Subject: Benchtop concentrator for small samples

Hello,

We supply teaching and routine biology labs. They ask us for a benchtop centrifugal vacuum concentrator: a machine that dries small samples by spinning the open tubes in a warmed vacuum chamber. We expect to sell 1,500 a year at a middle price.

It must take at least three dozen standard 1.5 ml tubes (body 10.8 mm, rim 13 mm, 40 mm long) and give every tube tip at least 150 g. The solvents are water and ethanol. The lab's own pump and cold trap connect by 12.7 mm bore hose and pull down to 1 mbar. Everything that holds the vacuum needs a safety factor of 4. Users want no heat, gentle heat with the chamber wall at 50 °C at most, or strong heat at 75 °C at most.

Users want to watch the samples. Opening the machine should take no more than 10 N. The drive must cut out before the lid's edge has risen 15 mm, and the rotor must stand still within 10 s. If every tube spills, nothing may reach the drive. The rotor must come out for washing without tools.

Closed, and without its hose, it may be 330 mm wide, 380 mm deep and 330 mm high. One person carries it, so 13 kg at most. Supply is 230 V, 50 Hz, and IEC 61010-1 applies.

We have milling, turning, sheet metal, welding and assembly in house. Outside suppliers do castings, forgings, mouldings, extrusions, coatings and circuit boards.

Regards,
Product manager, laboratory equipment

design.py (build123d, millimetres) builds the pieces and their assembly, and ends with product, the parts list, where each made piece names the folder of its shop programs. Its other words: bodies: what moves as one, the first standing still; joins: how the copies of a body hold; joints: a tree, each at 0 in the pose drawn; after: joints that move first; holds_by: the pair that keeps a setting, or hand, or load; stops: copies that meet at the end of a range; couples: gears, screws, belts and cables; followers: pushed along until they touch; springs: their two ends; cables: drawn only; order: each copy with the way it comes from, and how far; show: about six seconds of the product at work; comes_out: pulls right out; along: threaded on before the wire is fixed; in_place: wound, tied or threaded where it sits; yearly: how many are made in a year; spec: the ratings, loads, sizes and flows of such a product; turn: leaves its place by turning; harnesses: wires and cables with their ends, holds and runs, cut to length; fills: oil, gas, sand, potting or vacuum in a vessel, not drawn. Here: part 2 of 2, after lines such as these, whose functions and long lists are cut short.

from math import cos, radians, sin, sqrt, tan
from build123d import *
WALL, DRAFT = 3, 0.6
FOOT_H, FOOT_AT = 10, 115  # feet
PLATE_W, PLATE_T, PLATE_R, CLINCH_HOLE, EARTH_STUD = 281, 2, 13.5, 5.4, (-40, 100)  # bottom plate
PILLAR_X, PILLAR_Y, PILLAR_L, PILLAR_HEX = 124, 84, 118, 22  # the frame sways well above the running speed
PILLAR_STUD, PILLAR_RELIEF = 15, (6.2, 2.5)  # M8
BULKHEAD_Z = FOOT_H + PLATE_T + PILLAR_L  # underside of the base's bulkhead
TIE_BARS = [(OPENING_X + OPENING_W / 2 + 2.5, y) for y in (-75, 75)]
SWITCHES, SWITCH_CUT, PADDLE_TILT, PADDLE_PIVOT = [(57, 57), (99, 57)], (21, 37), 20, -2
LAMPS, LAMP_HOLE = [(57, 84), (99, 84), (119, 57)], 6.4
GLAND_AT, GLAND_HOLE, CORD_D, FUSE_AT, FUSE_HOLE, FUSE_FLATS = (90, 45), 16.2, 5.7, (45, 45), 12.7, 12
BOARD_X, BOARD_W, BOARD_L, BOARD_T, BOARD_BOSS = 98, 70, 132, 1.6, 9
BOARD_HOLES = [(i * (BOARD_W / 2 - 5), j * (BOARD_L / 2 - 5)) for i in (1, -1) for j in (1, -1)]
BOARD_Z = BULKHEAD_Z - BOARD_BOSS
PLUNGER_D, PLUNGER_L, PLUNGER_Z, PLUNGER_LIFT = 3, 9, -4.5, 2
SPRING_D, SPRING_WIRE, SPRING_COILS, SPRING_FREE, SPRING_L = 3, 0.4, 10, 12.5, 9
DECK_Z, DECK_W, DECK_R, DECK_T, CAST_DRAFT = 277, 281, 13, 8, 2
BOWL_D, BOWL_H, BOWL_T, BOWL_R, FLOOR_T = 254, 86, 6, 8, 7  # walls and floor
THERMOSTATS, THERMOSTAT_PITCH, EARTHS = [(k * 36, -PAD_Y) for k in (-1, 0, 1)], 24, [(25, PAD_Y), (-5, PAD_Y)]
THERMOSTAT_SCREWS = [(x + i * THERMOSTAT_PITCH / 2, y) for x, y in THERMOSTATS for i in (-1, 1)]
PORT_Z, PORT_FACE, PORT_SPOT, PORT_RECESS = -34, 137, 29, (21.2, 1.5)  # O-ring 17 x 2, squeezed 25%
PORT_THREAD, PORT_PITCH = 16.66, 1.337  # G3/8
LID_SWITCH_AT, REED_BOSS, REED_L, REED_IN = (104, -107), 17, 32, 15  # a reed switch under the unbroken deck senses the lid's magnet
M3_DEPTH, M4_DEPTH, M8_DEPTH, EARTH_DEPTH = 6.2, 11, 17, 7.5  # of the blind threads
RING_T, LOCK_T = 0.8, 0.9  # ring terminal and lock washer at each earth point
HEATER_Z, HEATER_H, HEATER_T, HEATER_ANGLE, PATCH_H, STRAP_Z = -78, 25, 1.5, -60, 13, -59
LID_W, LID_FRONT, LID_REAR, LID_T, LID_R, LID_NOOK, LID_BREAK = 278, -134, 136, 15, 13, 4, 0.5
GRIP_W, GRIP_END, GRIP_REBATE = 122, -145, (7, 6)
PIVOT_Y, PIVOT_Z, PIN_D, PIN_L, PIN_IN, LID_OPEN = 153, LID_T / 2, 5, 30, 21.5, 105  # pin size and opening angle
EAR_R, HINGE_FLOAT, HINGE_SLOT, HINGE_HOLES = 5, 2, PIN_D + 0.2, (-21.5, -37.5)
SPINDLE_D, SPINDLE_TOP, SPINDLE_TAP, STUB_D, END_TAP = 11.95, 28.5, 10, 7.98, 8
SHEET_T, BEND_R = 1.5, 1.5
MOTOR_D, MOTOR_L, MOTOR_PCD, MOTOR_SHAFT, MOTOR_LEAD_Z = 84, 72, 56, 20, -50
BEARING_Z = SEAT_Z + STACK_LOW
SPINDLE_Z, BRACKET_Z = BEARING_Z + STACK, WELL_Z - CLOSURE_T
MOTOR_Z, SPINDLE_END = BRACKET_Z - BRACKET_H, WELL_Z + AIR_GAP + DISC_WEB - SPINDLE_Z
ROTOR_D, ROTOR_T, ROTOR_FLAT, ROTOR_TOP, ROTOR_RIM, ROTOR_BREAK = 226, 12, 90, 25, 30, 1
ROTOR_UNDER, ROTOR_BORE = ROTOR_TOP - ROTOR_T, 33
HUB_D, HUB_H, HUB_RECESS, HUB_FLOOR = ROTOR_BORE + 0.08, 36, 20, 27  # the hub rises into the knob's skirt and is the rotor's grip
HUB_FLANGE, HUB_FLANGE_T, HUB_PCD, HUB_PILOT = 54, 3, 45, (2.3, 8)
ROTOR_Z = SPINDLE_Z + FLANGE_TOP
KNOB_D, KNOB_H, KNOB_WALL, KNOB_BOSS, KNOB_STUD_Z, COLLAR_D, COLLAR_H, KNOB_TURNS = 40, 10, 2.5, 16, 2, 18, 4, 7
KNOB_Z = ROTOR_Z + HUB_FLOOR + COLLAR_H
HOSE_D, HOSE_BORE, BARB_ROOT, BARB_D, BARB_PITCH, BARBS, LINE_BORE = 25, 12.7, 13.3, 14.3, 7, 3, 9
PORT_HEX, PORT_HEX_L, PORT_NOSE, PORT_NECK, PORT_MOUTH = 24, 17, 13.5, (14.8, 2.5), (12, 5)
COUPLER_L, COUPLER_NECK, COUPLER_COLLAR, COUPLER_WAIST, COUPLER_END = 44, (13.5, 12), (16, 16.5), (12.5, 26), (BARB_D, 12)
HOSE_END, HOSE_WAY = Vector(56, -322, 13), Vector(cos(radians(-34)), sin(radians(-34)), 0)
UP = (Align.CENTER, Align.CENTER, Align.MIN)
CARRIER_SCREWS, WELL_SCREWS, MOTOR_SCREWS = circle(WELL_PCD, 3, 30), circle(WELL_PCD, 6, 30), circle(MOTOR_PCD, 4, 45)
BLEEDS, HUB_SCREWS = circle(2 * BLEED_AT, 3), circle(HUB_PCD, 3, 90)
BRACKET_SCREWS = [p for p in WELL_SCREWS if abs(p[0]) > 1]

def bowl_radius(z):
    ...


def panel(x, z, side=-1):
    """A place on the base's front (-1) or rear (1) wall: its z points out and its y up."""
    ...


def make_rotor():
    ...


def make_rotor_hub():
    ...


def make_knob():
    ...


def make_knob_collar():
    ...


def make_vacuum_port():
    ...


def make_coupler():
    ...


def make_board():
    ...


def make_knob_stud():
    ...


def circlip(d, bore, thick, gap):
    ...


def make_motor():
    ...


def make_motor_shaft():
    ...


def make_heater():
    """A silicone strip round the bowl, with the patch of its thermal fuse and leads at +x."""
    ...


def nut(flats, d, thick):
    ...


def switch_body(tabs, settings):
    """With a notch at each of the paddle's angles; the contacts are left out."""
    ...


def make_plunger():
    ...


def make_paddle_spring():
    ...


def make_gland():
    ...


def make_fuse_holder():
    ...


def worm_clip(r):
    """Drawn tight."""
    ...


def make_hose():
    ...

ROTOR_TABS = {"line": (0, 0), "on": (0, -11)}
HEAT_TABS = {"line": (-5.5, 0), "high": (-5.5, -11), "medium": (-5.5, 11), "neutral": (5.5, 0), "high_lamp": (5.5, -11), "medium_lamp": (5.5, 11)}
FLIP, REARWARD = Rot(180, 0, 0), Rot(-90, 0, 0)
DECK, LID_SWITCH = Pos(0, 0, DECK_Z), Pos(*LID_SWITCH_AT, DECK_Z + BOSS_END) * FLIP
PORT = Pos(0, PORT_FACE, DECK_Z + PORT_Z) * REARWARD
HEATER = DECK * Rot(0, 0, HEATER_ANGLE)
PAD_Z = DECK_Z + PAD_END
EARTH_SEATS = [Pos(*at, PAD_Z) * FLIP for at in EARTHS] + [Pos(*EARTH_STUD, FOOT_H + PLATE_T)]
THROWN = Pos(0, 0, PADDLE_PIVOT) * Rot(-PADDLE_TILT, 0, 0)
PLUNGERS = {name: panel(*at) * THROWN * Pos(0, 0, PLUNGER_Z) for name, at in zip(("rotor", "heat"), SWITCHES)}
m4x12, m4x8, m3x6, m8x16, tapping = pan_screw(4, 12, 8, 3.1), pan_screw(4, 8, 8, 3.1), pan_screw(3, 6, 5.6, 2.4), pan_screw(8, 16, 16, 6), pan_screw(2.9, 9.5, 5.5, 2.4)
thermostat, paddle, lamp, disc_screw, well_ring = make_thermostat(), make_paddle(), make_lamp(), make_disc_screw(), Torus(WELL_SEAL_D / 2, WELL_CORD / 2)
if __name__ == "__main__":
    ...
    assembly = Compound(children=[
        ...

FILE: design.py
        *[Pos(x, y, BRACKET_Z - SHEET_T) * FLIP * m4x12 for x, y in BRACKET_SCREWS],  # Bracket screw
        Pos(0, 0, MOTOR_Z) * make_motor(),  # Motor-1
        Pos(0, 0, MOTOR_Z) * make_motor_shaft(),  # Motor shaft-1
        *[Pos(x, y, MOTOR_Z + SHEET_T) * m4x8 for x, y in MOTOR_SCREWS],  # Motor screw
        Pos(0, 0, ROTOR_Z) * make_rotor(),  # Rotor-1
        Pos(0, 0, ROTOR_Z) * make_rotor_hub(),  # Rotor hub-1
        *[Pos(x, y, ROTOR_Z + ROTOR_UNDER - HUB_FLANGE_T) * FLIP * tapping for x, y in HUB_SCREWS],  # Hub screw
        Pos(0, 0, KNOB_Z) * make_knob(),  # Knob-1
        Pos(0, 0, KNOB_Z + KNOB_STUD_Z) * make_knob_stud(),  # Knob stud-1
        Pos(0, 0, KNOB_Z - COLLAR_H) * make_knob_collar(),  # Knob collar-1
        PORT * make_vacuum_port(),  # Vacuum port-1
        PORT * Pos(0, 0, 1 - PORT_RECESS[1]) * Torus(9.5, 1),  # Port O-ring-1
        Location() * make_hose(),  # Hose-1
        PORT * Pos(0, 0, PORT_HEX_L + 11) * worm_clip(HOSE_D / 2 - 0.4),  # Hose clip-1
        Plane(HOSE_END, z_dir=HOSE_WAY).location * make_coupler(),  # Coupler-1
        HEATER * make_heater(),  # Heater-1
        HEATER * Pos(0, 0, STRAP_Z) * Rot(0, 0, 90) * worm_clip(bowl_radius(STRAP_Z) + BOWL_T + HEATER_T - 0.2),  # Heater clip-1
        Pos(*THERMOSTATS[0], PAD_Z) * FLIP * thermostat,  # Medium thermostat-1
        Pos(*THERMOSTATS[1], PAD_Z) * FLIP * thermostat,  # High thermostat-1
        Pos(*THERMOSTATS[2], PAD_Z) * FLIP * thermostat,  # Safety thermostat-1
        *[Pos(x, y, PAD_Z - 0.7) * FLIP * m3x6 for x, y in THERMOSTAT_SCREWS],  # Thermostat screw
        *[place * Pos(0, 0, RING_T) * circlip(7.6, 4.1, LOCK_T, 0.4) for place in EARTH_SEATS],  # Earth lock washer
        *[place * Pos(0, 0, RING_T + LOCK_T) * m4x8 for place in EARTH_SEATS[:2]],  # Earth screw
        Pos(*EARTH_STUD, FOOT_H) * Cylinder(2, 10, align=UP),  # Earth stud-1
        EARTH_SEATS[2] * Pos(0, 0, RING_T + LOCK_T) * nut(7, 4, 3.2),  # Earth nut-1
        LID_SWITCH * Pos(0, 0, -REED_IN) * Cylinder(4, REED_L, align=UP),  # Lid switch-1
        LID_SWITCH * nut(13, 8, 4),  # Switch nut-1
        panel(*SWITCHES[0]) * switch_body(ROTOR_TABS, (-PADDLE_TILT, PADDLE_TILT)),  # Rotor switch-1
        panel(*SWITCHES[0]) * THROWN * paddle,  # Rotor paddle-1
        PLUNGERS["rotor"] * make_plunger(),  # Rotor paddle plunger-1
        PLUNGERS["rotor"] * make_paddle_spring(),  # Rotor paddle spring-1
        panel(*SWITCHES[1]) * switch_body(HEAT_TABS, (-PADDLE_TILT, 0, PADDLE_TILT)),  # Heat switch-1
        panel(*SWITCHES[1]) * THROWN * paddle,  # Heat paddle-1
        PLUNGERS["heat"] * make_plunger(),  # Heat paddle plunger-1
        PLUNGERS["heat"] * make_paddle_spring(),  # Heat paddle spring-1
        *[panel(*at) * lamp for at in LAMPS[:2]],  # Clear lamp
        panel(*LAMPS[2]) * lamp,  # Red lamp-1
        panel(*GLAND_AT, 1) * make_gland(),  # Cable gland-1
        panel(*GLAND_AT, 1) * Pos(0, 0, -WALL - 5) * nut(22, 16, 5),  # Gland nut-1
        panel(*FUSE_AT, 1) * make_fuse_holder(),  # Fuse holder-1
        panel(*FUSE_AT, 1) * Pos(0, 0, -WALL - 4) * nut(16, 12.5, 4),  # Fuse holder nut-1
        Pos(BOARD_X, 0, BOARD_Z) * FLIP * make_board(),  # Relay board-1
        *[Pos(BOARD_X + x, y, BOARD_Z - BOARD_T) * FLIP * tapping for x, y in BOARD_HOLES],  # Board screw
    ])


def made(folder, material, finish, **more):
    return {"folder": folder, "material": material, "finish": finish, **more}


def bought(name, material, finish, grams, **more):
    return {"bought": name, "material": material, "finish": finish, "grams": grams, **more}


def thread(male, d, pitch, z0, z1, x=0, y=0):
    return {"male": male, "d": d, "pitch": pitch, "from": [x, y, z0], "to": [x, y, z1]}


def copies(name, *numbers):
    return [f"{name}-{k}" for k in (numbers if len(numbers) > 1 else range(1, numbers[0] + 1))]


def put(names, side, travel, **more):
    return {"put": [names] if isinstance(names, str) else names, "from": side, "travel": travel, **more}


def point(place, x=0, y=0, z=0):
    return list((place * Pos(x, y, z)).position)


def way(place, x=0, y=0, z=0):
    return list((place * Pos(x, y, z)).position - place.position)


def spades(copy, place, z, size, **tabs):
    """Push-on receptacles on the tabs of a part, which end at z."""
    pins = {name: point(place, x, y, z) for name, (x, y) in tabs.items()}
    return {"on": copy, "by": f"spade {size}", "at": point(place, z=z), "out": way(place, z=z / abs(z)), "pins": pins}


def leads(copy, place, x=0, y=0, z=0, out=(0, 0, -1)):
    return {"on": copy, "by": "lead", "at": point(place, x, y, z), "out": way(place, *out)}


def header(ref, **more):
    return {"board": "Relay board-1", "ref": ref, **more}


def earth(copy, seat, out):
    return {"on": copy, "by": "ring M4", "at": point(seat), "out": out, "row": way(seat, z=1)}


def wires(size, amps, *rows):
    return [[net, start, end, f"{size} mm2 {colour}", amps] for net, start, end, colour in map(str.split, rows)]


ABOVE, BELOW, FRONT, REAR, RIGHT, LEFT = [0, 0, 1], [0, 0, -1], [0, -1, 0], [0, 1, 0], [1, 0, 0], [-1, 0, 0]
MOTOR = "capacitor-run induction motor 230 V 16 W, 1400 rpm, thermally protected, d 84, face mounted 4 x M4, shaft 8 mm with flat and M3 end hole"
REED_SWITCH = "sealed reed switch M8 x 32 with leads, normally open, 250 V 1 A 100 VA, closes at 2.5 mT, opens at 1.5 mT"
CLICK = f"operating torque 60 N mm (coil: wire {SPRING_WIRE}, outer {SPRING_D}, free length {SPRING_FREE}, {SPRING_COILS} active coils, 1.48 N/mm)"
ROTOR_SWITCH = f"paddle switch 42 x 25, snap-in, 1-pole, on-off, 250 V 10 A, {CLICK}"
HEAT_SWITCH = f"paddle switch 42 x 25, snap-in, 2-pole, on-on-off, 250 V 10 A, {CLICK}"
GLAND, FUSE = "nylon cord gland M16 for 4.5 to 10 mm, tightened", "panel fuse holder with fuse 5 x 20 T2A 250 V"

product = {
    "name": "Centrifugal vacuum concentrator",
    "yearly": 1500,
    "pieces": {
        "Chamber": made("chamber", "aluminium A356", "#6e7072 paint"),  # the coat is grey PTFE
        "Shell": made("shell", "ABS V0", "#e4e1d8 plastic"),
        "Base": made("base", "ABS V0", "#708790 plastic"),
        "Bottom plate": made("bottom_plate", "galvanised steel DX51D", "zinc steel"),
        "Pillar": made("pillar", "aluminium 6061-T6", "aluminium", threads=[thread(True, 8, 1.25, PILLAR_L + WALL + PILLAR_RELIEF[1], PILLAR_L + WALL + PILLAR_STUD), thread(False, 8, 1.25, 0, M8_DEPTH)]),
        "Lid": made("lid", "acrylic", "clear"),
        "Lid stud": made("lid_stud", "stainless steel 303", "stainless steel"),
        "Hinge block": made("hinge_block", "aluminium 6061-T6", "aluminium"),
        "Bearing plate": made("bearing_plate", "aluminium 6061-T6", "aluminium"),
        "Spacer": made("spacer", "aluminium 6061-T6", "aluminium"),
        "Inner spacer": made("inner_spacer", "stainless steel 303", "stainless steel"),
        "Spindle": made("spindle", "stainless steel 303", "stainless steel", threads=[thread(False, 6, 1, SPINDLE_TOP, SPINDLE_TOP - SPINDLE_TAP)]),
        "Magnet disc": made("magnet_disc", "aluminium 6061-T6", "aluminium"),
        "Closure plate": made("closure_plate", "G10 laminate", "#9aa86a plastic"),
        "Motor bracket": made("motor_bracket", "galvanised steel DX51D", "zinc steel"),
        "Rotor": made("rotor", "PP", "#e6d8b8 plastic"),
        "Rotor hub": made("rotor_hub", "aluminium 6061-T6", "black anodised aluminium"),
        "Knob": made("knob", "PP", "#dcdfc4 plastic"),
        "Knob collar": made("knob_collar", "stainless steel 303", "stainless steel"),
        "Vacuum port": made("vacuum_port", "PP", "white plastic", threads=[thread(True, PORT_THREAD, PORT_PITCH, -PORT_NOSE, -PORT_NECK[1])]),
        "Coupler": made("coupler", "PP", "white plastic"),
        "Relay board": made("relay_board", "FR4", "green"),
        **{name: {"bought": size} for name, size in {
            "Plate screw": "ISO7045 M8x16", "Foot screw": "ISO7045 M4x8", "Motor screw": "ISO7045 M4x8", "Earth screw": "ISO7045 M4x8", "Thermostat screw": "ISO7045 M3x6",
            "Closure screw": "ISO7045 M4x12", "Bracket screw": "ISO7045 M4x12", "Board screw": "TAPPING 2.9x9.5", "Clinch nut": "CLINCH M4",
            "Earth stud": "STUD M4x10", "Earth nut": "ISO4032 M4", "Switch nut": "ISO4035 M8"}.items()},
        **{name: {"bought": size, "material": "stainless steel", "finish": "stainless steel"} for name, size in {
            "Bearing plate screw": "ISO7045 M4x12", "Hinge screw": "ISO7045 M4x25", "Set screw": "ISO4026 M4x8", "Knob stud": "ISO4017 M6x16",
            "Disc screw": "ISO10642 M3x10", "Hub screw": "TAPPING 2.9x9.5", "Pivot pin": "ISO2338 5x30", "Bearing outer ring": "BEARING 608", "Bearing inner ring": "BEARING 608"}.items()},
        **{f"{name} O-ring": {"bought": f"ORING {size}", "material": "rubber EPDM", "finish": "black rubber"} for name, size in (("Lid", "255x5"), ("Well", "88x3"), ("Port", "17x2"))},
        "Drive pin": bought("slotted spring pin ISO 8752 4 x 30, stainless", "stainless spring steel", "stainless steel", 1.8),
        "Bore circlip": bought("bore circlip DIN 472 22 x 1, groove 23 x 1.1", "stainless spring steel", "stainless steel", 1, flexible=True),
        "Shaft circlip": bought("shaft circlip DIN 471 8 x 0.8, groove 7.6 x 0.9", "stainless spring steel", "stainless steel", 0.2, flexible=True),
        "Earth lock washer": bought("spring lock washer M4, DIN 127 B, 4.1 x 7.6 x 0.9", "spring steel", "zinc steel", 0.2),
        "Foot": bought("rubber foot 20 x 10, screw hole M4, 9 kg", "rubber", "black rubber", 3),
        "Deck gasket": bought("self-adhesive closed-cell EPDM foam strip 5 x 3, 1.11 m, ends bonded", "foam", "black rubber", 3),
        "Lid buffer": bought("self-adhesive rubber strip 10 x 3.2, 50 long", "rubber EPDM", "black rubber", 2),
        "Hinge spacer": bought("aluminium round spacer M4 x 5, plain, outside 8", "aluminium", "plain aluminium", 0.48),
        "Magnet": bought("block magnet 20 x 15 x 5, NdFeB N42SH, nickel plated and epoxy coated", "magnet NdFeB", "black paint", 11.3),
        "Lid magnet": bought("rod magnet 7 x 10, bonded NdFeB, 0.65 T, epoxy coated", "magnet NdFeB", "black paint", 2.3),
        "Motor": bought(MOTOR, "steel shells with copper", "zinc steel", 1100, threads=[thread(False, 4, 0.7, 0, -9, x, y) for x, y in MOTOR_SCREWS]),
        "Motor shaft": bought(MOTOR, "steel", "steel", 35, threads=[thread(False, 3, 0.5, MOTOR_SHAFT, MOTOR_SHAFT - END_TAP)]),
        "Hose": bought("vacuum hose 12.7 x 25, soft PVC, 0.94 m", "soft PVC, rubber-like", "#5d6862 plastic", 425, tube=HOSE_D),
        "Hose clip": bought("worm-drive hose clip 16-27 x 9, DIN 3017", "stainless steel", "stainless steel", 15),
        "Heater": bought("self-adhesive silicone band heater 230 V 150 W with thermal fuse 110 C, cut to the bowl's taper", "silicone", "#b5482a rubber", 50),
        "Heater clip": bought("worm-drive hose clip 250-270 x 9, DIN 3017", "stainless steel", "stainless steel", 50, flexible=True),
        "Medium thermostat": bought("bimetal disc thermostat, 45 C, opens when hot, 10 A", "phenolic", "black plastic", 6),
        "High thermostat": bought("bimetal disc thermostat, 65 C, opens when hot, 10 A", "phenolic", "black plastic", 6),
        "Safety thermostat": bought("bimetal disc thermal cut-out, 80 C, opens when hot, reset by hand, 10 A", "phenolic", "black plastic", 6),
        "Lid switch": bought(REED_SWITCH, "pa6", "black plastic", 6, threads=[thread(True, 8, 1.25, 0, REED_L)]),
        "Rotor switch": bought(ROTOR_SWITCH, "pa6", "black plastic", 12),
        "Rotor paddle": bought(ROTOR_SWITCH, "pa6", "black plastic", 3),
        "Rotor paddle plunger": bought(ROTOR_SWITCH, "acetal (POM)", "white plastic", 0.1),
        "Rotor paddle spring": bought(ROTOR_SWITCH, "spring steel", "steel", 0.1),
        "Heat switch": bought(HEAT_SWITCH, "pa6", "black plastic", 16),
        "Heat paddle": bought(HEAT_SWITCH, "pa6", "black plastic", 3),
        "Heat paddle plunger": bought(HEAT_SWITCH, "acetal (POM)", "white plastic", 0.1),
        "Heat paddle spring": bought(HEAT_SWITCH, "spring steel", "steel", 0.1),
        "Clear lamp": bought("snap-in neon indicator lamp 6.4 mm, 230 V 0.3 W, clear, with leads", "PC", "#cfcabe plastic", 2),
        "Red lamp": bought("snap-in neon indicator lamp 6.4 mm, 230 V 0.3 W, red, with leads", "PC", "#d8323c plastic", 2),
        "Cable gland": bought(GLAND, "pa6", "black plastic", 6.4, threads=[thread(True, 16, 1.5, 0, -8)]),
        "Gland nut": bought("gland locknut M16 x 1.5", "pa6", "black plastic", 1.3, threads=[thread(False, 16, 1.5, 0, 5)]),
        "Fuse holder": bought(FUSE, "pa6", "black plastic", 8, threads=[thread(True, 12.5, 1, 0, -12)]),
        "Fuse holder nut": bought("panel nut M12.5 x 1", "pa6", "black plastic", 1, threads=[thread(False, 12.5, 1, 0, 4)]),
    },
    "bodies": {
        "frame": ["Chamber-1"],
        "lid": ["Lid-1", "Lid magnet-1", "Lid stud-1", *copies("Pivot pin", 2)],
        "drive": ["Motor shaft-1", "Magnet disc-2", "Set screw-2", "Disc screw-2", *copies("Magnet", 5, 6, 7, 8)],
        "spindle": ["Spindle-1", "Drive pin-1", "Shaft circlip-1", *copies("Bearing inner ring", 2), "Inner spacer-1", "Magnet disc-1", "Set screw-1", "Disc screw-1", *copies("Magnet", 4)],
        "rotor": ["Rotor-1", "Rotor hub-1", *copies("Hub screw", 3)],
        "knob": ["Knob-1", "Knob stud-1", "Knob collar-1"],
        "rotor paddle": ["Rotor paddle-1", "Rotor paddle spring-1"],
        "rotor plunger": ["Rotor paddle plunger-1"],
        "heat paddle": ["Heat paddle-1", "Heat paddle spring-1"],
        "heat plunger": ["Heat paddle plunger-1"],
    },
    "joins": [
        *[[copy, "Lid-1", "glue"] for copy in ["Lid magnet-1", "Lid stud-1", *copies("Pivot pin", 2)]],
        *[[copy, "Bottom plate-1", "press"] for copy in [*copies("Clinch nut", 4), "Earth stud-1"]],
        *[[copy, "Spindle-1", "press"] for copy in ["Drive pin-1", *copies("Bearing inner ring", 2)]],
        *[[f"Magnet-{k + 1}", f"Magnet disc-{k // 4 + 1}", "glue"] for k in range(8)],
        *[[copy, "Base-1", "snap"] for copy in ["Rotor switch-1", "Heat switch-1", "Red lamp-1", *copies("Clear lamp", 2)]],
        ["Bore circlip-1", "Bearing plate-1", "snap"], ["Shaft circlip-1", "Spindle-1", "snap"],
        *[[f"Set screw-{k}", f"Magnet disc-{k}", "glue"] for k in (1, 2)], ["Knob collar-1", "Knob stud-1", "glue"],  # thread-lock
        ["Knob-1", "Knob stud-1", "overmould"], ["Rotor hub-1", "Rotor-1", "press"], ["Heater-1", "Chamber-1", "glue"], ["Heater clip-1", "Heater-1", "clamp"],
        ["Deck gasket-1", "Chamber-1", "glue"], *[[copy, "Shell-1", "glue"] for copy in copies("Lid buffer", 2)],
        ["Lid O-ring-1", "Chamber-1", "press"],
        ["Hose-1", "Vacuum port-1", "press"], ["Hose-1", "Coupler-1", "press"], ["Hose clip-1", "Hose-1", "clamp"],
    ],
    "joints": [
        {"name": "lid", "type": "turn-slide", "on": "frame", "moves": "lid", "at": point(DECK, 0, PIVOT_Y, PIVOT_Z), "axis": ABOVE, "about": LEFT,
         "range": {"slide": [0, HINGE_FLOAT], "turn": [0, LID_OPEN]}, "holds_by": "hand"},
        {"name": "motor", "type": "hinge", "on": "frame", "moves": "drive", "at": [0, 0, MOTOR_Z], "axis": ABOVE},
        {"name": "spindle", "type": "hinge", "on": "frame", "moves": "spindle", "at": [0, 0, BEARING_Z], "axis": ABOVE},
        {"name": "knob", "type": "screw", "on": "spindle", "moves": "knob", "at": [0, 0, KNOB_Z], "axis": ABOVE, "pitch": 1, "range": [0, 360 * KNOB_TURNS], "comes_out": True, "after": {"lid.turn": LID_OPEN}},
        {"name": "rotor", "type": "slide", "on": "spindle", "moves": "rotor", "at": [0, 0, ROTOR_Z], "axis": ABOVE, "range": [0, 40], "comes_out": True, "after": {"lid.turn": LID_OPEN, "knob": 360 * KNOB_TURNS},
         "holds_by": ["Knob collar-1", "Rotor hub-1"]},
        *[{"name": f"{name} switch", "type": "hinge", "on": "frame", "moves": f"{name} paddle", "at": point(panel(*at), z=PADDLE_PIVOT), "axis": RIGHT, "range": [0, 2 * PADDLE_TILT],
           "holds_by": [f"{name.title()} switch-1", f"{name.title()} paddle plunger-1"]} for name, at in zip(("rotor", "heat"), SWITCHES)],
        *[{"name": f"{name} plunger", "type": "slide", "on": f"{name} paddle", "moves": f"{name} plunger", "at": point(place), "axis": way(place, z=1), "range": [0, PLUNGER_LIFT]}
          for name, place in PLUNGERS.items()],
    ],
    "followers": [{"joint": f"{name} plunger", "between": [f"{name.title()} paddle plunger-1", f"{name.title()} switch-1"], "toward": -1} for name in PLUNGERS],
    "springs": [{"copy": f"{name.title()} paddle spring-1", "from": [f"{name} plunger", point(place)], "to": [f"{name} paddle", point(place, z=SPRING_L)]} for name, place in PLUNGERS.items()],
    "stops": [{"joint": "lid.turn", "at": 0, "between": ["Lid-1", "Chamber-1"]}, {"joint": "lid.turn", "at": LID_OPEN, "between": ["Lid-1", "Lid buffer-1"]},
              {"joint": "rotor", "at": 0, "between": ["Rotor hub-1", "Spindle-1"]},
              *[{"joint": f"{name} switch", "at": end, "between": [f"{name.title()} paddle-1", f"{name.title()} switch-1"]} for name in PLUNGERS for end in (0, 2 * PADDLE_TILT)]],
    "couples": [{"follows": "spindle", "drive": "motor", "ratio": 1, "between": ["Magnet disc-1", "Magnet disc-2"]}],
    "order": [
        put("Chamber-1", ABOVE, 10),
        *[{"group": f"disc {k + 1}", "steps": [put(f"Magnet disc-{k + 1}", ABOVE, 10), put(copies("Magnet", *range(4 * k + 1, 4 * k + 5)), side, 10)]} for k, side in enumerate((ABOVE, BELOW))],
        {"group": "spindle", "steps": [
            put("Bearing plate-1", ABOVE, 10), put(["Bearing outer ring-2", "Bearing inner ring-2"], BELOW, 30), put(["Spacer-1", "Inner spacer-1"], BELOW, 25),
            put(["Bearing outer ring-1", "Bearing inner ring-1"], BELOW, 15), put("Bore circlip-1", BELOW, 10), put("Spindle-1", ABOVE, 50), put("Drive pin-1", RIGHT, 30),
            put("Shaft circlip-1", BELOW, 25), put("@disc 1", BELOW, 25), put("Disc screw-1", BELOW, 15), put("Set screw-1", RIGHT, 12)]},
        put("Well O-ring-2", ABOVE, 100), put("@spindle", ABOVE, 130), put(copies("Bearing plate screw", 3), ABOVE, 100),
        put("Well O-ring-1", BELOW, 10), put("Closure plate-1", BELOW, 10), put(copies("Closure screw", 2), BELOW, 20),
        {"group": "drive", "steps": [
            put(["Motor-1", "Motor shaft-1"], ABOVE, 10), put("Motor bracket-1", ABOVE, 30), put(copies("Motor screw", 4), ABOVE, 35), put("@disc 2", ABOVE, 25), put("Disc screw-2", ABOVE, 15), put("Set screw-2", RIGHT, 12)]},
        put("@drive", BELOW, 20), put(copies("Bracket screw", 4), BELOW, 20),
        {"put": ["Heater-1"], "in_place": "wound"}, {"put": ["Heater clip-1"], "in_place": "opened"},
        put(["Medium thermostat-1", "High thermostat-1", "Safety thermostat-1"], BELOW, 20), put(copies("Thermostat screw", 6), BELOW, 25),
        put("Lid switch-1", BELOW, 100), put("Switch nut-1", BELOW, 100), {"put": ["Deck gasket-1"], "in_place": "wound"},
        put("Shell-1", BELOW, 240), put(copies("Pillar", 4), BELOW, 110), put("Port O-ring-1", REAR, 15), put("Vacuum port-1", REAR, 30),
        {"group": "base", "steps": [
            put("Base-1", ABOVE, 10), put(["Rotor switch-1", "Rotor paddle-1", "Rotor paddle plunger-1", "Rotor paddle spring-1"], FRONT, 35),
            put(["Heat switch-1", "Heat paddle-1", "Heat paddle plunger-1", "Heat paddle spring-1"], FRONT, 35),
            put(["Red lamp-1", *copies("Clear lamp", 2)], FRONT, 30), put(["Cable gland-1", "Fuse holder-1"], REAR, 40), put(["Gland nut-1", "Fuse holder nut-1"], FRONT, 40),
            put("Relay board-1", BELOW, 30), put(copies("Board screw", 4), BELOW, 20)]},
        put("@base", BELOW, 130), put(copies("Pillar", 5, 6, 7, 8), BELOW, 140),
        put(copies("Earth lock washer", 2), BELOW, 180), put(copies("Earth screw", 2), BELOW, 180),
        {"group": "bottom", "steps": [put("Bottom plate-1", ABOVE, 10), put(copies("Clinch nut", 4), ABOVE, 10), put(copies("Foot", 4), BELOW, 10), put(copies("Foot screw", 4), BELOW, 20),
                                      put("Earth stud-1", BELOW, 12), put("Earth lock washer-3", ABOVE, 12), put("Earth nut-1", ABOVE, 12)]},
        put("@bottom", BELOW, 20), put(copies("Plate screw", 4), BELOW, 20),
        {"group": "rotor", "steps": [put("Rotor hub-1", ABOVE, 10), put("Rotor-1", ABOVE, 30), put(copies("Hub screw", 3), BELOW, 20)]},
        put("Lid O-ring-1", ABOVE, 20), put("@rotor", ABOVE, 100),
        {"group": "knob", "steps": [put("Knob stud-1", ABOVE, 10), put("Knob-1", ABOVE, 10), put("Knob collar-1", BELOW, 20)]},
        put("@knob", ABOVE, 80),
        {"group": "lid", "steps": [put("Lid-1", ABOVE, 10), put("Lid stud-1", ABOVE, 20), put("Lid magnet-1", BELOW, 15), put("Pivot pin-1", RIGHT, 25), put("Pivot pin-2", LEFT, 25)]},
        put(copies("Lid buffer", 2) + copies("Hinge spacer", 4), REAR, 15),
        put("@lid", ABOVE, 20), put("Hinge block-1", RIGHT, 30), put("Hinge block-2", LEFT, 30), put(copies("Hinge screw", 4), REAR, 30),
        {"group": "hose", "steps": [put("Hose-1", ABOVE, 10), put("Hose clip-1", FRONT, 20), put("Coupler-1", list(HOSE_WAY), 30)]}, put("@hose", REAR, 28),
    ],
    "harnesses": [
        {"name": "Supply", "after": "Earth screw-1",  # the cord goes on for 2 m to a moulded CEE 7/7 plug
         "ends": {"mains": {"by": "open", "at": [160, 340, 3], "out": [-0.95, -0.3, 0]}, "jacket": {"by": "strip", "at": point(panel(*GLAND_AT, 1), z=-20), "along": FRONT},
                  "fuse": spades("Fuse holder-1", panel(*FUSE_AT, 1), -35, 4.8, line=(-3.5, 0), load=(3.5, 0)), "board": header("J1", fitted_in_place=True), "earth": earth("Earth screw-1", EARTH_SEATS[0], RIGHT)},
         "holds": {"gland": {"by": "Cable gland-1", "at": point(panel(*GLAND_AT, 1), z=8), "along": FRONT}, "fork": {"at": [85, 80, 48], "along": FRONT},
                   "bar": {"tie": "Base-1", "at": [*TIE_BARS[1], BULKHEAD_Z - 1.5], "along": REAR}},
         "runs": [["mains", 240, [127, 328, 3], [103, 300, 3], [90, 245, 15], "gland", 28, "jacket", 46, "fork", 75, "board"], ["fork", 90, [65, 55, 45], "fuse"],
                  ["fork", 125, [62, 50, 90], "bar", 80, [48, 95, 135], "earth"]],
         "cables": [{"kind": "3x0.75 mains cord", "d": CORD_D, "from": "mains", "to": "jacket",
                     "cores": [["MAINS", "1", "1", "brown", 0.9], ["N", "2", "2", "blue", 0.9], ["PE", "3", "3", "green-yellow", 0]]}],
         "wires": wires(0.75, 0.9, "MAINS jacket.1 fuse.line brown", "L fuse.load board.2 brown", "N jacket.2 board.1 blue") + wires(0.75, 0, "PE jacket.3 earth.1 green-yellow")},
        {"name": "Motor", "after": "Earth screw-2",
         "ends": {"motor": leads("Motor-1", Pos(0, 0, MOTOR_Z), 0, MOTOR_D / 2 + 3, MOTOR_LEAD_Z, REAR), "board": header("J4"),
                  "earth": earth("Earth screw-2", EARTH_SEATS[1], LEFT), "plate": earth("Earth stud-1", EARTH_SEATS[2], RIGHT)},
         "holds": {"fork": {"at": [5, 68, 78], "along": REAR}},
         "runs": [["motor", 25, "fork", 110, [40, 80, 74], "board"], ["fork", 125, [-25, 92, 130], "earth"], ["fork", 170, [25, 105, 60], [15, 100, 22], "plate"]],
         "wires": wires(0.5, 0.2, "AUX motor.1 board.1 red", "MOT motor.2 board.2 black", "N motor.3 board.3 blue") + wires(0.75, 0, "PE motor.4 earth.1 green-yellow", "PE earth.1 plate.1 green-yellow")},
        {"name": "Panel", "after": "Board screw-4",
         "ends": {"board": header("J2"), "rotor": spades("Rotor switch-1", panel(*SWITCHES[0]), -28, 4.8, **ROTOR_TABS), "heat": spades("Heat switch-1", panel(*SWITCHES[1]), -28, 4.8, **HEAT_TABS),
                  **{name: leads(copy, panel(*at), z=-25) for name, copy, at in zip(("run", "high", "medium"), (*copies("Clear lamp", 2), "Red lamp-1"), LAMPS)}},
         "holds": {"fork": {"at": [88, -70, 58], "along": FRONT}},
         "runs": [["board", 50, "fork", 45, "heat"], ["fork", 60, "rotor"], ["fork", 75, "run"], ["fork", 70, "high"], ["fork", 70, "medium"]],
         "wires": wires(0.5, 0.7, "L board.6 heat.line brown", "HIGH board.2 heat.high red", "MED board.1 heat.medium orange")
         + wires(0.5, 0.01, "L board.6 rotor.line brown", "ROT board.3 rotor.on black", "N board.5 heat.neutral blue", "RUN board.4 run.1 grey", "N board.5 run.2 blue",
                 "HIGH heat.high high.1 red", "HIGH_N high.2 heat.high_lamp white", "MED heat.medium medium.1 orange", "MED_N medium.2 heat.medium_lamp violet")},
        {"name": "Chamber", "after": "Switch nut-1",
         "ends": {"board": header("J3", after="Pillar-8"), "lid": leads("Lid switch-1", LID_SWITCH, z=REED_L - REED_IN, out=(0, 0, 1)),
                  "heater": leads("Heater-1", HEATER, bowl_radius(HEATER_Z + HEATER_H) + BOWL_T + 2.5, 0, HEATER_Z),
                  **{name: spades(f"{name.title()} thermostat-1", Pos(*at, PAD_Z) * FLIP, 20, 6.3, a=(0, -6), b=(0, 6)) for name, at in zip(("medium", "high", "safety"), THERMOSTATS)}},
         "holds": {"bar": {"tie": "Base-1", "at": [*TIE_BARS[0], BULKHEAD_Z - 3.5], "along": FRONT, "after": "Pillar-8"}, "fork": {"at": [52, -100, 118], "along": FRONT}},
         "runs": [["board", 125, [75, -35, 72], [57, -48, 108], "bar", 29, "fork", 80, [42, -92, 100], "safety"], ["fork", 90, [15, -95, 110], "high"], ["fork", 125, [-10, -95, 105], "medium"],
                  ["fork", 95, [48, -100, 145], "heater"], ["fork", 160, [48, -96, 145], [100, -105, 175], "lid"]],
         "wires": wires(0.5, 0.7, "MED board.1 medium.a orange", "HIGH medium.b high.a red", "HIGH board.2 high.a red", "HEAT high.b safety.a white", "SAFE safety.b heater.1 violet", "N heater.2 board.5 blue")
         + wires(0.5, 0.01, "ROT board.3 lid.1 black", "RUN lid.2 board.4 grey")},
    ],
    "fills": [{"in": "Chamber-1", "of": "vacuum", "litres": 4}],
    "spec": {
        "size": [None, None, DECK_Z + LID_T], "grams": 11000, "volts": 230, "watts": 200, "rpm": 1400, "rcf": 240, "range_c": [15, 65], "hot": {"Heater-1": 80},
        "mates": [["Rotor-1", "tube 1.5 hole"]],
        "wetted": ["Chamber-1", "Rotor-1", "Rotor hub-1", "Lid-1", "Lid O-ring-1", "Knob-1", "Knob collar-1", "Knob stud-1", "Spindle-1", "Drive pin-1", "Bearing plate-1", "Closure plate-1",
                   "Magnet disc-1", "Disc screw-1", "Set screw-1", "Spacer-1", "Inner spacer-1", "Bore circlip-1", "Shaft circlip-1", "Vacuum port-1", "Port O-ring-1", "Hose-1", "Coupler-1", *copies("Magnet", 4),
                   *copies("Hub screw", 3), *copies("Bearing plate screw", 3), *copies("Well O-ring", 2), *copies("Bearing outer ring", 2), *copies("Bearing inner ring", 2)],
        "meets": ["water", "ethanol"],  # as thin vapour: only the tubes hold liquid
        "flows": [{"of": "air", "bar": -1, "in": point(PORT, z=1 - PORT_NOSE), "out": list(HOSE_END + HOSE_WAY * (COUPLER_L - 1)), "bore": 8}],
        "loads": [{"in": "Chamber-1", "bar": -1}, {"on": "Rotor-1", "newtons": 1.2}, {"joint": "lid.turn", "newtons": 50}],
        "acts": [
            {"act": "lid open", "joint": "lid.turn", "from": 0, "to": LID_OPEN, "grip": "Lid-1", "at": point(DECK, 0, GRIP_END + 3, 10), "hold": "Base-1", "by": [],
             "curve": [[0, 7], [30, 6.1], [60, 3.5], [90, 0], [LID_OPEN, -1.8]], "source": "worked"},
            {"act": "unscrew rotor knob", "joint": "knob", "from": 0, "to": 360 * KNOB_TURNS, "grip": "Knob-1", "at": [KNOB_D / 2, 0, KNOB_Z + KNOB_H / 2], "hold": "Rotor-1",
             "by": [["Knob collar-1", "Rotor hub-1"], ["Knob stud-1", "Spindle-1"]], "curve": [[0, 400], [20, 10], [360 * KNOB_TURNS, 5]], "source": "usual values"},
            {"act": "lift rotor", "joint": "rotor", "from": 0, "to": 40, "grip": "Rotor hub-1", "at": [HUB_D / 2, 0, ROTOR_Z + (ROTOR_TOP + HUB_H) / 2], "hold": "Base-1", "by": [],
             "curve": [[0, 4.4], [40, 4.4]], "source": "worked"},
            {"act": "tube from hole", "mate": "tube 1.5", "hold": "Rotor-1", "by": [], "curve": [[0, 0.1], [35, 0.03]], "source": "worked"},
            {"act": "lid close", "joint": "lid.turn", "from": LID_OPEN, "to": 0, "grip": "Lid-1", "at": point(DECK, 0, GRIP_END + 3, 10), "hold": "Base-1", "by": [],
             "curve": [[LID_OPEN, 1.8], [90, 0], [60, -3.5], [30, -6.1], [0, -7]], "source": "worked"},
            *[{"act": f"{name} switch", "joint": f"{name} switch", "from": 0, "to": 2 * PADDLE_TILT, "grip": f"{name.title()} paddle-1", "hold": "Base-1",
               "at": point(panel(*at) * THROWN, z=14), "by": [f"{name.title()} paddle spring-1", [f"{name.title()} paddle plunger-1", f"{name.title()} switch-1"]], "curve": curve, "source": "worked"}
              for name, at, curve in zip(("rotor", "heat"), SWITCHES, (  # N mm about the pivot
                  [[0, 0], [0.5, 62], [10, 49], [18, 34], [20, 9], [22, -13], [30, -24], [39.5, -31], [40, 0]],
                  [[0, 0], [0.5, 62], [6, 55], [10, 8], [14, -28], [19.5, -31], [20, 0], [20.5, 62], [26, 55], [30, 8], [34, -28], [39.5, -31], [40, 0]]))],
            {"act": "hose on barb", "mate": "hose 12.7", "hold": "Coupler-1", "by": ["hose stretched over the crest"], "curve": [[0, 0], [4, 0], [13, 30], [18, 45]], "source": "usual values"},
        ],
    },
    "show": [
        {"move": {"rotor switch": 2 * PADDLE_TILT}, "seconds": 0.3}, {"move": {"lid.turn": LID_OPEN}, "seconds": 1.3}, {"move": {"lid.turn": 0}, "seconds": 1.2},
        {"move": {"rotor switch": 0}, "seconds": 0.3}, {"light": True, "seconds": 0.2}, {"move": {"motor": 1800}, "seconds": 3, "steady": True},
    ],
}
